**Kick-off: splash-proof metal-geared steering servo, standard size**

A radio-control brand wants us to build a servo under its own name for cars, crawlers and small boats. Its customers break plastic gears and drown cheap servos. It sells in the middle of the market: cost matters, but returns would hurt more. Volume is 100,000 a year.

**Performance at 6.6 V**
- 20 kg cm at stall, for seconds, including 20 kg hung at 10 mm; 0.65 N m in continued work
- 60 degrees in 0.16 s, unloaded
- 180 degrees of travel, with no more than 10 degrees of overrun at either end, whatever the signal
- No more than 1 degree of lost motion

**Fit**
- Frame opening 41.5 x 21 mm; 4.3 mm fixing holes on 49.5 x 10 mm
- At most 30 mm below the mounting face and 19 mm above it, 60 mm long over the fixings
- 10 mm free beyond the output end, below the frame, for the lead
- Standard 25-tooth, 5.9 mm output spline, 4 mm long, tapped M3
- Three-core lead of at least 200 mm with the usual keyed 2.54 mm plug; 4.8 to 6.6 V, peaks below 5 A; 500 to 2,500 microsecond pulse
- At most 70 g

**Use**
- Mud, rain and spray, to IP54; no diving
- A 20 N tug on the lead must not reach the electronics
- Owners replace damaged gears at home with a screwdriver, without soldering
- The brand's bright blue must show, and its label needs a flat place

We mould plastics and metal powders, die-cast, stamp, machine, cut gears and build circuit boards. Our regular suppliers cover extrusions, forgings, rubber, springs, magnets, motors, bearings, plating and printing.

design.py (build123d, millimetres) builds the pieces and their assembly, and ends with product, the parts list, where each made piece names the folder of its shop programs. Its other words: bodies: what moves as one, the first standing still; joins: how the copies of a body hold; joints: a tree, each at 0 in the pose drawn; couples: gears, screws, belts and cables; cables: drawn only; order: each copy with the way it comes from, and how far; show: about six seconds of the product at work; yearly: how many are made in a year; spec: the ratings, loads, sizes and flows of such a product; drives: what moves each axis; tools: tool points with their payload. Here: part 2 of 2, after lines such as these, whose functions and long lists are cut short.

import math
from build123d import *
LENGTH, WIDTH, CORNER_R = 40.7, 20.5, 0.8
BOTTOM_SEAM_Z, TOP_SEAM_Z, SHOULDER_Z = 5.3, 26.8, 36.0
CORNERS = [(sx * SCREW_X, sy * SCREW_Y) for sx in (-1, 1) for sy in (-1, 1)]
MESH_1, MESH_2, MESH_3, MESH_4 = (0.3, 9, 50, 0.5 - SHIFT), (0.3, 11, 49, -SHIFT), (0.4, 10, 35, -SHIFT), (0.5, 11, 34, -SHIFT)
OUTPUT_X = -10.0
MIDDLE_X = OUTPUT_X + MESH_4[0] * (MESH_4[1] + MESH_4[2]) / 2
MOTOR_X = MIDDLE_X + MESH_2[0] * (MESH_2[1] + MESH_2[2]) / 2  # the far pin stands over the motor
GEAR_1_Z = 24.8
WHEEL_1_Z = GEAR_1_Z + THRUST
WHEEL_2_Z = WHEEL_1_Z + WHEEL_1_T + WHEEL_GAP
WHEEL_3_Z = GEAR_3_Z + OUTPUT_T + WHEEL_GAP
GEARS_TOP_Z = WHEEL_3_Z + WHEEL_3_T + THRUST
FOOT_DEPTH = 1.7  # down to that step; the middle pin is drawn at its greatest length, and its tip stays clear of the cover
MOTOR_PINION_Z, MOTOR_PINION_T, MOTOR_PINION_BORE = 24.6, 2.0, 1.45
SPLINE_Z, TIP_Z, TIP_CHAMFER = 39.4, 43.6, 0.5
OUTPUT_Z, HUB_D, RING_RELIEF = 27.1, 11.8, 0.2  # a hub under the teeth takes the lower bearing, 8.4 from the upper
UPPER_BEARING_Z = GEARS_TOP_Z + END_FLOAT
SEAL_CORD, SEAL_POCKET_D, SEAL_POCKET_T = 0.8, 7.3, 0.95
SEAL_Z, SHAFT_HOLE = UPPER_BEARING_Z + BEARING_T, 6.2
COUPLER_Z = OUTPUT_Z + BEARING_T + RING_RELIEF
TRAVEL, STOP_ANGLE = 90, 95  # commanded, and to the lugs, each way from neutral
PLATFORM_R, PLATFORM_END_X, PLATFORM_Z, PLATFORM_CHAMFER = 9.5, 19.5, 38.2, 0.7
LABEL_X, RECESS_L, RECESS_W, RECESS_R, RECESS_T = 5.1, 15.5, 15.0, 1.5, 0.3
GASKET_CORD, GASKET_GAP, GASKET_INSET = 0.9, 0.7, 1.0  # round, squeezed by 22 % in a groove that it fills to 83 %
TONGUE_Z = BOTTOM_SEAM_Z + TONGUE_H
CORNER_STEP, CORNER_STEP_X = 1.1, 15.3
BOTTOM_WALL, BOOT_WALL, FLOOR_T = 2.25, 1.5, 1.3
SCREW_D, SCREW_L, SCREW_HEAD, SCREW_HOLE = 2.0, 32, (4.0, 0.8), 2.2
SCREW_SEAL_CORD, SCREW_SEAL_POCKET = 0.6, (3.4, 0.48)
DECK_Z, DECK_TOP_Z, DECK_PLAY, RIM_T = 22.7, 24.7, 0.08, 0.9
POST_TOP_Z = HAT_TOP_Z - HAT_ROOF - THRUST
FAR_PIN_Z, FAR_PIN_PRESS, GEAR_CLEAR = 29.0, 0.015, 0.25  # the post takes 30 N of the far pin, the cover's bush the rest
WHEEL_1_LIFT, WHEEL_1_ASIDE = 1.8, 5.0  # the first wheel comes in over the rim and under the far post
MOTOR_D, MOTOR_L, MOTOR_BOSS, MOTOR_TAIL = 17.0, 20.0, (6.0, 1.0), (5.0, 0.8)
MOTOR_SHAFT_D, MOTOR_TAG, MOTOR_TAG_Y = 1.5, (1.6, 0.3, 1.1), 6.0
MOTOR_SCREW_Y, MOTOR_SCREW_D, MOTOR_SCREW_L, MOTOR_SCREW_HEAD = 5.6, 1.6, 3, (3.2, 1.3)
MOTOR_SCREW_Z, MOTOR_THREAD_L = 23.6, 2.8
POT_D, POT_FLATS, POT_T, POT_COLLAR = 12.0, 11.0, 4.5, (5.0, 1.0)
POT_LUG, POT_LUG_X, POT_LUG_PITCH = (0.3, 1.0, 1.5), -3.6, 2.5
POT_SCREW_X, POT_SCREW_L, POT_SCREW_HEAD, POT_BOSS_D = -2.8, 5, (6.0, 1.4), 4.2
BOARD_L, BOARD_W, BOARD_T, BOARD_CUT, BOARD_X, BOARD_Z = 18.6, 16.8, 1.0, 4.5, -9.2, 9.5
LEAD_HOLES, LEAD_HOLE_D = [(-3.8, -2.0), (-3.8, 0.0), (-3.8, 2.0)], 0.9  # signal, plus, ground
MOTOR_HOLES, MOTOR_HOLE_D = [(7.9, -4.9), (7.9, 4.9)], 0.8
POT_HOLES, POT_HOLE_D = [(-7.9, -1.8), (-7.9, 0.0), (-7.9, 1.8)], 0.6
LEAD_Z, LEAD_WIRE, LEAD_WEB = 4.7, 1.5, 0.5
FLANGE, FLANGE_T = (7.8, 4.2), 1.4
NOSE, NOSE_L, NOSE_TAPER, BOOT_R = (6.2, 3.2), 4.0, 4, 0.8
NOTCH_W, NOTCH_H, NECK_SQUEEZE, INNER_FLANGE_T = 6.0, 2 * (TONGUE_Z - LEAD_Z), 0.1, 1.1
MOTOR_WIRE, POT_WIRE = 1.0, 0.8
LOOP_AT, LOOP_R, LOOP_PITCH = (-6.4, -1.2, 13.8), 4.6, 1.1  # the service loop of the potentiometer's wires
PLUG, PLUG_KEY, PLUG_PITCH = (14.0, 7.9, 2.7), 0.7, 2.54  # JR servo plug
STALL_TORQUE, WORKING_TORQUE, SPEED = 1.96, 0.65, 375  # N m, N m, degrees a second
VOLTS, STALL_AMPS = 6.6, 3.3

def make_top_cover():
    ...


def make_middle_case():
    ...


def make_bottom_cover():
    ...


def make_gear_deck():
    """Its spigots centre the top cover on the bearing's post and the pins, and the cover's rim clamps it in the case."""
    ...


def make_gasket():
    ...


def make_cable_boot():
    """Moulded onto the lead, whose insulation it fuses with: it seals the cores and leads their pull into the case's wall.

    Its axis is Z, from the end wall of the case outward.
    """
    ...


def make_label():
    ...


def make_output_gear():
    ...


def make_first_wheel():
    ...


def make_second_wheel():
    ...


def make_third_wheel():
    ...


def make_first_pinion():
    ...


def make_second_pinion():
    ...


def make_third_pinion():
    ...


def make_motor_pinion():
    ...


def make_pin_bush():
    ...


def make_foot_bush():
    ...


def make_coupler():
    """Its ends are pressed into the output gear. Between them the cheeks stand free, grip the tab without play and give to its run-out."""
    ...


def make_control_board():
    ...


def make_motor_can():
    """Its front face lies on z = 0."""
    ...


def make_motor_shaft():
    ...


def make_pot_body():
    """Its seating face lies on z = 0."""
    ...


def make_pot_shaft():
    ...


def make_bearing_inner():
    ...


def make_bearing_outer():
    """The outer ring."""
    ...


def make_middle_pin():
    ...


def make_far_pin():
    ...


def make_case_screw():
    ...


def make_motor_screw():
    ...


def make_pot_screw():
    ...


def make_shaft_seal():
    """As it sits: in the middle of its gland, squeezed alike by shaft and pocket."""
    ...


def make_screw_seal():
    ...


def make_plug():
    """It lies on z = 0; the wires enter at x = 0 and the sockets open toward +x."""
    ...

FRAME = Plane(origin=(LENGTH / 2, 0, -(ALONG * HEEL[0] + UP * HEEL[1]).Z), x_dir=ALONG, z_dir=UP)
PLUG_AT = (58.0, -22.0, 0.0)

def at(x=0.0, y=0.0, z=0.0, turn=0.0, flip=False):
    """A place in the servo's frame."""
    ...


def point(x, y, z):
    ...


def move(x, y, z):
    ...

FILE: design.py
def way(x, y, z):
    return [round(v, 6) for v in (FRAME.x_dir * x + FRAME.y_dir * y + FRAME.z_dir * z).normalized()]


GEAR_2_TURN = 180 / MESH_3[1]  # half a tooth, to mesh; the first gear and the rotor roll with it
GEAR_1_TURN = -GEAR_2_TURN * MESH_2[2] / MESH_2[1]
MOTOR_TURN = -GEAR_1_TURN * MESH_1[2] / MESH_1[1]
BOOT_PLACE = Plane(origin=(-LENGTH / 2, 0, LEAD_Z), x_dir=(0, 1, 0), z_dir=(-1, 0, 0)).location

if __name__ == "__main__":
    gasket, pin_bush, case_screw, screw_seal, motor_screw = make_gasket(), make_pin_bush(), make_case_screw(), make_screw_seal(), make_motor_screw()
    bearing_inner, bearing_outer = make_bearing_inner(), make_bearing_outer()
    assembly = Compound(children=[
        at() * make_middle_case(),  # Middle case-1
        at() * make_top_cover(),  # Top cover-1
        at() * make_bottom_cover(),  # Bottom cover-1
        at() * make_gear_deck(),  # Gear deck-1
        at(z=TOP_SEAM_Z - GASKET_GAP / 2) * gasket,  # Gasket-1
        at(z=TONGUE_Z + GASKET_GAP / 2) * gasket,  # Gasket-2
        at() * BOOT_PLACE * make_cable_boot(),  # Cable boot-1
        at(LABEL_X, 0, PLATFORM_Z - RECESS_T) * make_label(),  # Label-1
        at(OUTPUT_X, 0, OUTPUT_Z) * make_output_gear(),  # Output gear-1
        at(OUTPUT_X, 0, COUPLER_Z) * make_coupler(),  # Coupler-1
        at(OUTPUT_X, 0, OUTPUT_Z) * bearing_inner,  # Bearing inner ring-1
        at(OUTPUT_X, 0, OUTPUT_Z) * bearing_outer,  # Bearing outer ring-1
        at(OUTPUT_X, 0, UPPER_BEARING_Z) * bearing_inner,  # Bearing inner ring-2
        at(OUTPUT_X, 0, UPPER_BEARING_Z) * bearing_outer,  # Bearing outer ring-2
        at(OUTPUT_X, 0, SEAL_Z + SEAL_POCKET_T / 2) * make_shaft_seal(),  # Shaft seal-1
        at(MIDDLE_X, 0, WHEEL_1_Z, GEAR_1_TURN) * make_first_wheel(),  # First wheel-1
        at(MIDDLE_X, 0, GEAR_1_Z, GEAR_1_TURN) * make_first_pinion(),  # First pinion-1
        at(MOTOR_X, 0, WHEEL_2_Z, GEAR_2_TURN) * make_second_wheel(),  # Second wheel-1
        at(MOTOR_X, 0, POST_TOP_Z, GEAR_2_TURN) * make_second_pinion(),  # Second pinion-1
        at(MIDDLE_X, 0, WHEEL_3_Z) * make_third_wheel(),  # Third wheel-1
        at(MIDDLE_X, 0, GEARS_TOP_Z, flip=True) * make_third_pinion(),  # Third pinion-1
        at(MIDDLE_X, 0, GEAR_1_Z - FOOT_DEPTH) * make_middle_pin(),  # Middle pin-1
        at(MOTOR_X, 0, FAR_PIN_Z) * make_far_pin(),  # Far pin-1
        at(MIDDLE_X, 0, GEAR_1_Z, flip=True) * make_foot_bush(),  # Foot bush-1
        at(MIDDLE_X, 0, UPPER_BEARING_Z) * pin_bush,  # Pin bush-1
        at(MOTOR_X, 0, UPPER_BEARING_Z) * pin_bush,  # Pin bush-2
        at(MOTOR_X, 0, DECK_Z) * make_motor_can(),  # Motor can-1
        at(MOTOR_X, 0, DECK_Z) * make_motor_shaft(),  # Motor shaft-1
        at(MOTOR_X, 0, MOTOR_PINION_Z, MOTOR_TURN) * make_motor_pinion(),  # Motor pinion-1
        *[at(MOTOR_X, side * MOTOR_SCREW_Y, MOTOR_SCREW_Z) * motor_screw for side in (-1, 1)],  # Motor screw
        at(OUTPUT_X, 0, DECK_Z) * make_pot_body(),  # Pot body-1
        at(OUTPUT_X, 0, DECK_Z) * make_pot_shaft(),  # Pot shaft-1
        at(POT_SCREW_X, 0, DECK_Z - POT_T, flip=True) * make_pot_screw(),  # Pot screw-1
        at(BOARD_X, 0, BOARD_Z) * make_control_board(),  # Control board-1
        *[at(x, y, CORNER_STEP + SCREW_SEAL_POCKET[1] / 2) * screw_seal for x, y in CORNERS],  # Screw seal
        *[at(x, y, CORNER_STEP, flip=True) * case_screw for x, y in CORNERS],  # Case screw
        Location(PLUG_AT, (0, 0, 180)) * make_plug(),  # Plug-1
    ])


def wire(d, colour, *stations):
    """A wire through stations (x, y, z, heading) of the servo's frame."""
    return {"d": d, "finish": colour, "through": [["case", point(x, y, z), way(*heading)] for x, y, z, heading in stations]}


def lead_wire(k, colour):
    """One core of the flat lead, k = -1, 0 or 1: from the board through the boot, over in a bow and once round to the plug."""
    (hole_x, hole_y), y = LEAD_HOLES[k + 1], k * LEAD_WIRE
    core = wire(
        LEAD_WIRE, colour,
        (BOARD_X + hole_x, hole_y, BOARD_Z, (0, 0, -1)),
        (-LENGTH / 2 + BOOT_WALL + INNER_FLANGE_T, y, LEAD_Z, (-1, 0, 0)),
        (-LENGTH / 2 - FLANGE_T - NOSE_L, y, LEAD_Z, (-1, 0, 0)),
        (-30, y, 5.3, (-1, 0, 0)),
        (-35, y, 2.4, (-2, 0, -2)),
        (-45, y, -9.8, (-3, 0, -4)))
    (plug_x, plug_y, _), plug_z = PLUG_AT, PLUG[2] / 2
    core["through"] += [
        ["case", [plug_x + 4, -y - 2, 64], [1, -0.1, -0.5]],
        ["case", [plug_x + 26, -y - 7, 28], [0, -0.1, -1]],
        ["case", [plug_x + 12, -y - 10, plug_z], [-1, -0.1, 0]],
        ["case", [plug_x - 1, -y - 13, 14], [0, -0.15, 1]],
        ["case", [plug_x + 10, -y - 16, 26], [1, -0.15, 0]],
        ["case", [plug_x + 21, -y - 19, 14], [0, -0.15, -1]],
        ["case", [plug_x + 3, plug_y - k * PLUG_PITCH, plug_z], [-1, 0, 0]],
        ["case", [plug_x - PLUG[0] / 8, plug_y - k * PLUG_PITCH, plug_z], [-1, 0, 0]]]
    return core


def motor_wire(k, colour):
    (hole_x, hole_y), tag_y = MOTOR_HOLES[k], (2 * k - 1) * MOTOR_TAG_Y
    tag_z = DECK_Z - MOTOR_L - MOTOR_TAG[2] * 0.6
    return wire(
        MOTOR_WIRE, colour,
        (MOTOR_X - MOTOR_TAG[0] / 2, tag_y, tag_z, (-1, 0, 0)),
        (MOTOR_X - 7, (tag_y + hole_y) / 2, tag_z, (-1, 0, 0)),
        (BOARD_X + hole_x, hole_y, BOARD_Z, (0, 0, 1)))


def pot_wire(k, colour):
    """From a lug once round the bay to the board: long enough to be soldered with the board lying beside the case."""
    (hole_x, hole_y), (x, y, z), r = POT_HOLES[1 - k], LOOP_AT, LOOP_R + k * LOOP_PITCH
    return wire(
        POT_WIRE, colour,
        (OUTPUT_X + POT_LUG_X, k * POT_LUG_PITCH, DECK_Z - POT_T - POT_LUG[2], (0, 0, -1)),
        (OUTPUT_X - 0.8, k * (POT_LUG_PITCH - 0.6) + 1, z, (1, 0.6 - 0.3 * k, 0)),
        (x, y + r, z, (1, 0, 0)),
        (x + r, y, z, (0, -1, 0)),
        (x, y - r, z, (-1, 0, 0)),
        (BOARD_X + hole_x + 3, hole_y - 1.5, z - 0.3, (-2, 1, 0)),
        (BOARD_X + hole_x, hole_y, BOARD_Z + BOARD_T, (0, 0, -1)))


def shaft(name, x, **more):
    return {"name": name, "type": "hinge", "on": "case", "moves": name, "at": point(x, 0, OUTPUT_Z), "axis": way(0, 0, 1), **more}


def geared(follows, drive, mesh, pinion_copy, wheel_copy):
    return {"follows": follows, "drive": drive, "ratio": -mesh[2] / mesh[1], "between": [pinion_copy, wheel_copy]}


def from_above(*copies, travel=20):
    return {"put": list(copies), "from": way(0, 0, 1), "travel": travel}


def from_below(*copies, travel=20):
    return {"put": list(copies), "from": way(0, 0, -1), "travel": travel}


def numbered(name, count):
    return [f"{name}-{n + 1}" for n in range(count)]


def forming_thread(length):
    return [{"male": True, "d": SCREW_D, "pitch": -0.6, "from": [0, 0, 0], "to": [0, 0, -length]}]


MOTOR = "brushed DC motor 17 x 20, 6.6 V, 17000 rpm, stall 11.5 mN m at 3.3 A, knurled shaft 1.5"
POT = "servo potentiometer 12 mm, 5k linear, 220 deg, flat shaft"
BEARING = "ball bearing MR106, 6 x 10 x 2.5"

product = {
    "name": "Waterproof metal gear servo",
    "yearly": 100000,
    "pieces": {
        "Middle case": {"folder": "middle_case", "material": "aluminium 6063-T6", "finish": "#0f9be8 anodised aluminium"},
        "Top cover": {"folder": "top_cover", "material": "PA6-GF30", "finish": "#2b2a30 plastic"},
        "Bottom cover": {"folder": "bottom_cover", "material": "PA6-GF30", "finish": "#2b2a30 plastic"},
        "Gear deck": {"folder": "gear_deck", "material": "PA6-GF30", "finish": "#2b2a30 plastic"},
        "Gasket": {"folder": "gasket", "material": "silicone", "finish": "red rubber"},
        "Cable boot": {"folder": "cable_boot", "material": "TPU", "finish": "black rubber"},
        "Label": {"folder": "label", "material": "PET", "finish": "#3aaaf0 plastic"},
        "Output gear": {"folder": "output_gear", "material": "stainless steel 420", "finish": "stainless steel"},
        "Coupler": {"folder": "coupler", "material": "acetal (POM)", "finish": "white plastic"},
        "First wheel": {"folder": "first_wheel", "material": "aluminium 7075-T6", "finish": "aluminium"},
        "Second wheel": {"folder": "second_wheel", "material": "brass C360", "finish": "brass"},
        "Third wheel": {"folder": "third_wheel", "material": "alloy steel 42CrMo4", "finish": "blackened steel"},
        "First pinion": {"folder": "first_pinion", "material": "case-hardening steel 16MnCr5", "finish": "blackened steel"},
        "Second pinion": {"folder": "second_pinion", "material": "case-hardening steel 16MnCr5", "finish": "blackened steel"},
        "Third pinion": {"folder": "third_pinion", "material": "case-hardening steel 16MnCr5", "finish": "blackened steel"},
        "Motor pinion": {"folder": "motor_pinion", "material": "brass C360", "finish": "brass"},
        "Pin bush": {"folder": "pin_bush", "material": "brass C360", "finish": "brass"},
        "Foot bush": {"folder": "foot_bush", "material": "brass C360", "finish": "brass"},
        "Control board": {"folder": "control_board", "material": "FR4", "finish": "green plastic"},
        "Motor can": {"bought": MOTOR, "material": "steel", "finish": "zinc steel", "grams": 17.5, "threads": [
            {"male": False, "d": MOTOR_SCREW_D, "pitch": 0.35, "from": [0, side * MOTOR_SCREW_Y, 0], "to": [0, side * MOTOR_SCREW_Y, -MOTOR_THREAD_L]} for side in (-1, 1)]},
        "Motor shaft": {"bought": MOTOR, "material": "steel", "finish": "steel", "grams": 0.4},
        "Pot body": {"bought": POT, "material": "PBT", "finish": "dark green plastic", "grams": 1.3},
        "Pot shaft": {"bought": POT, "material": "acetal", "finish": "black plastic", "grams": 0.2},
        "Bearing inner ring": {"bought": BEARING, "material": "bearing steel", "finish": "steel", "grams": 0.2},
        "Bearing outer ring": {"bought": BEARING, "material": "bearing steel", "finish": "steel", "grams": 0.4},
        "Middle pin": {"bought": "hardened dowel pin 2 m6 x 14, steel, precision length 0/-0.2", "material": "hardened steel, 60 HRC", "finish": "ground steel", "grams": 0.34},
        "Far pin": {"bought": "hardened dowel pin 2 m6 x 8, steel, ISO 8734", "material": "hardened steel, 60 HRC", "finish": "ground steel", "grams": 0.2},
        "Case screw": {"bought": "thread-forming screw 2 x 32, wafer head, cross recess PH0", "material": "stainless steel", "finish": "steel", "grams": 0.7, "threads": forming_thread(SCREW_L)},
        "Pot screw": {"bought": "thread-forming screw 2 x 5, washer head 6, cross recess PH0", "material": "steel", "finish": "zinc steel", "grams": 0.25, "threads": forming_thread(POT_SCREW_L)},
        "Motor screw": {"bought": "ISO7045 M1.6x3"},
        "Shaft seal": {"bought": "ORING 6x0.8", "material": "rubber NBR"},
        "Screw seal": {"bought": "ORING 2x0.6", "material": "rubber NBR"},
        "Plug": {"bought": "JR servo plug for supply and signal, 3 sockets at 2.54 mm, keyed, 6.6 V 3 A, 5 A peak, crimped on 22 AWG flat lead", "material": "PA6", "finish": "black plastic", "grams": 0.5},
    },
    "bodies": {
        "case": ["Middle case-1"],
        "output": ["Output gear-1", "Coupler-1", "Pot shaft-1", "Bearing outer ring-1", "Bearing inner ring-2"],
        "third gear": ["Third wheel-1", "Third pinion-1"],
        "second gear": ["Second wheel-1", "Second pinion-1"],
        "first gear": ["First wheel-1", "First pinion-1"],
        "rotor": ["Motor shaft-1", "Motor pinion-1"],
    },
    "joins": [
        ["First pinion-1", "First wheel-1", "press"],
        ["Second pinion-1", "Second wheel-1", "press"],
        ["Third pinion-1", "Third wheel-1", "press"],
        ["Motor shaft-1", "Motor pinion-1", "press"],
        ["Coupler-1", "Output gear-1", "press"],
        ["Bearing outer ring-1", "Output gear-1", "press"],
        ["Bearing outer ring-2", "Top cover-1", "press"],
        ["Foot bush-1", "Gear deck-1", "press"],
        ["Far pin-1", "Gear deck-1", "press"],
        ["Pin bush-1", "Top cover-1", "press"],
        ["Pin bush-2", "Top cover-1", "press"],
        ["Pot body-1", "Gear deck-1", "press"],
        ["Motor can-1", "Middle case-1", "glue"],  # heat-conducting silicone, which also keeps the deck in the case when the cover is lifted
        *[[screw, "Motor can-1", "glue"] for screw in numbered("Motor screw", 2)],  # thread locker
        ["Label-1", "Top cover-1", "glue"],  # self-adhesive
    ],
    "joints": [
        shaft("output", OUTPUT_X, range=[-TRAVEL, TRAVEL]),  # the controller's; the dog meets a lug 5 degrees further on
        shaft("third gear", MIDDLE_X),
        shaft("second gear", MOTOR_X),
        shaft("first gear", MIDDLE_X),
        shaft("rotor", MOTOR_X),
    ],
    "couples": [
        geared("third gear", "output", MESH_4, "Third pinion-1", "Output gear-1"),
        geared("second gear", "third gear", MESH_3, "Second pinion-1", "Third wheel-1"),
        geared("first gear", "second gear", MESH_2, "First pinion-1", "Second wheel-1"),
        geared("rotor", "first gear", MESH_1, "Motor pinion-1", "First wheel-1"),
    ],
    # The motor gives 1.98 N m through the bridge and four meshes of 90 %, and 380 degrees a second; the stall torque is for seconds only
    "drives": [{"joint": "output", "by": ["Motor can-1", "Motor shaft-1"], "rated": WORKING_TORQUE, "peak": STALL_TORQUE, "speed": SPEED, "brake": False}],
    "tools": [{"on": "Output gear-1", "at": point(OUTPUT_X, 10, TIP_Z), "payload_kg": 20}],  # 20 kg at 1 cm
    # Rails: 4.8 to 6.6 V, 1.2 A at the rated torque and 3.3 A at stall, from the receiver by the red and brown cores; 3.3 V, 10 mA, from the board's regulator.
    # Motor: the board's H-bridge of four 20 V power MOSFETs, by two 26 AWG wires; it drives, coasts or brakes, and each leg is interlocked.
    # A shunt limits the current to 4 A at a reversal and to 1.2 A after 3 s of stall; a thermistor beside the motor's seat cuts the drive at 70 C.
    # Potentiometer: 3.3 V, ground and wiper to the controller, by three wires with a service loop.
    # Command pulse: the orange core to the controller. There is no holding brake and no stop button: pulling the plug cuts the drive.
    "cables": [
        lead_wire(-1, "orange plastic"), lead_wire(0, "red plastic"), lead_wire(1, "#8a4a48 plastic"),
        motor_wire(0, "black plastic"), motor_wire(1, "red plastic"),
        pot_wire(-1, "green plastic"), pot_wire(0, "yellow plastic"), pot_wire(1, "red plastic"),
    ],
    "order": [
        {"group": "first gear", "steps": [{"put": ["First wheel-1"]}, from_above("First pinion-1")]},
        {"group": "second gear", "steps": [{"put": ["Second wheel-1"]}, from_above("Second pinion-1")]},
        {"group": "third gear", "steps": [{"put": ["Third wheel-1"]}, from_below("Third pinion-1")]},
        {"group": "motor", "steps": [{"put": ["Motor can-1", "Motor shaft-1"]}, from_above("Motor pinion-1")]},
        {"group": "output", "steps": [
            {"put": ["Output gear-1"]}, from_below("Coupler-1"),
            from_below("Bearing inner ring-1", "Bearing outer ring-1")]},
        {"group": "deck", "steps": [
            {"put": ["Gear deck-1"]}, from_above("Foot bush-1"), from_above("Far pin-1"),
            from_below("@motor"), from_above(*numbered("Motor screw", 2)),
            from_below("Pot body-1", "Pot shaft-1"), from_below("Pot screw-1")]},  # the potentiometer comes with its three wires
        {"group": "cover", "steps": [
            {"put": ["Top cover-1"]}, from_below(*numbered("Pin bush", 2)), from_below("Shaft seal-1"),
            from_below("Bearing inner ring-2", "Bearing outer ring-2")]},  # each bearing is pressed by its outer ring only
        {"put": ["Middle case-1"]},
        from_above("@deck", travel=30),
        {"put": ["@first gear"], "path": [move(0, 0, WHEEL_1_LIFT), move(0, WHEEL_1_ASIDE, 0), move(0, 0, 20)]},
        from_above("Middle pin-1"),  # it slides in its foot bush, so that the owner can change the first gear
        from_above("@second gear"),
        from_above("@output"),  # the potentiometer centred, the dog midway between the lugs
        from_above("@third gear"),  # the train, the pins and the O-rings are greased
        from_above("Gasket-1"),
        from_above("@cover"),
        from_below("Control board-1"),  # the lead and all wires are soldered to it beside the case, and the motor's to their tags once it is seated
        from_below("Gasket-2"),  # passed over the plug and the boot
        from_below("Cable boot-1"),
        from_below("Bottom cover-1"),
        from_below(*numbered("Screw seal", 4)),
        from_below(*numbered("Case screw", 4), travel=40),
        from_above("Label-1"),
        {"put": ["Plug-1"], "from": [1, 0, 0], "travel": 20},  # it is crimped on the lead before the lead is fitted
    ],
    "show": [
        {"move": {"output": TRAVEL}, "seconds": 1.2},
        {"move": {"output": -TRAVEL}, "seconds": 2},
        {"move": {"output": TRAVEL / 2}, "seconds": 1.6},
        {"move": {"output": 0}, "seconds": 1.2},
    ],
    "spec": {
        "grams": 65, "volts": VOLTS, "watts": VOLTS * STALL_AMPS, "ip": 54,
        "loads": [{"joint": "output", "newton_metres": STALL_TORQUE}],
    },
}
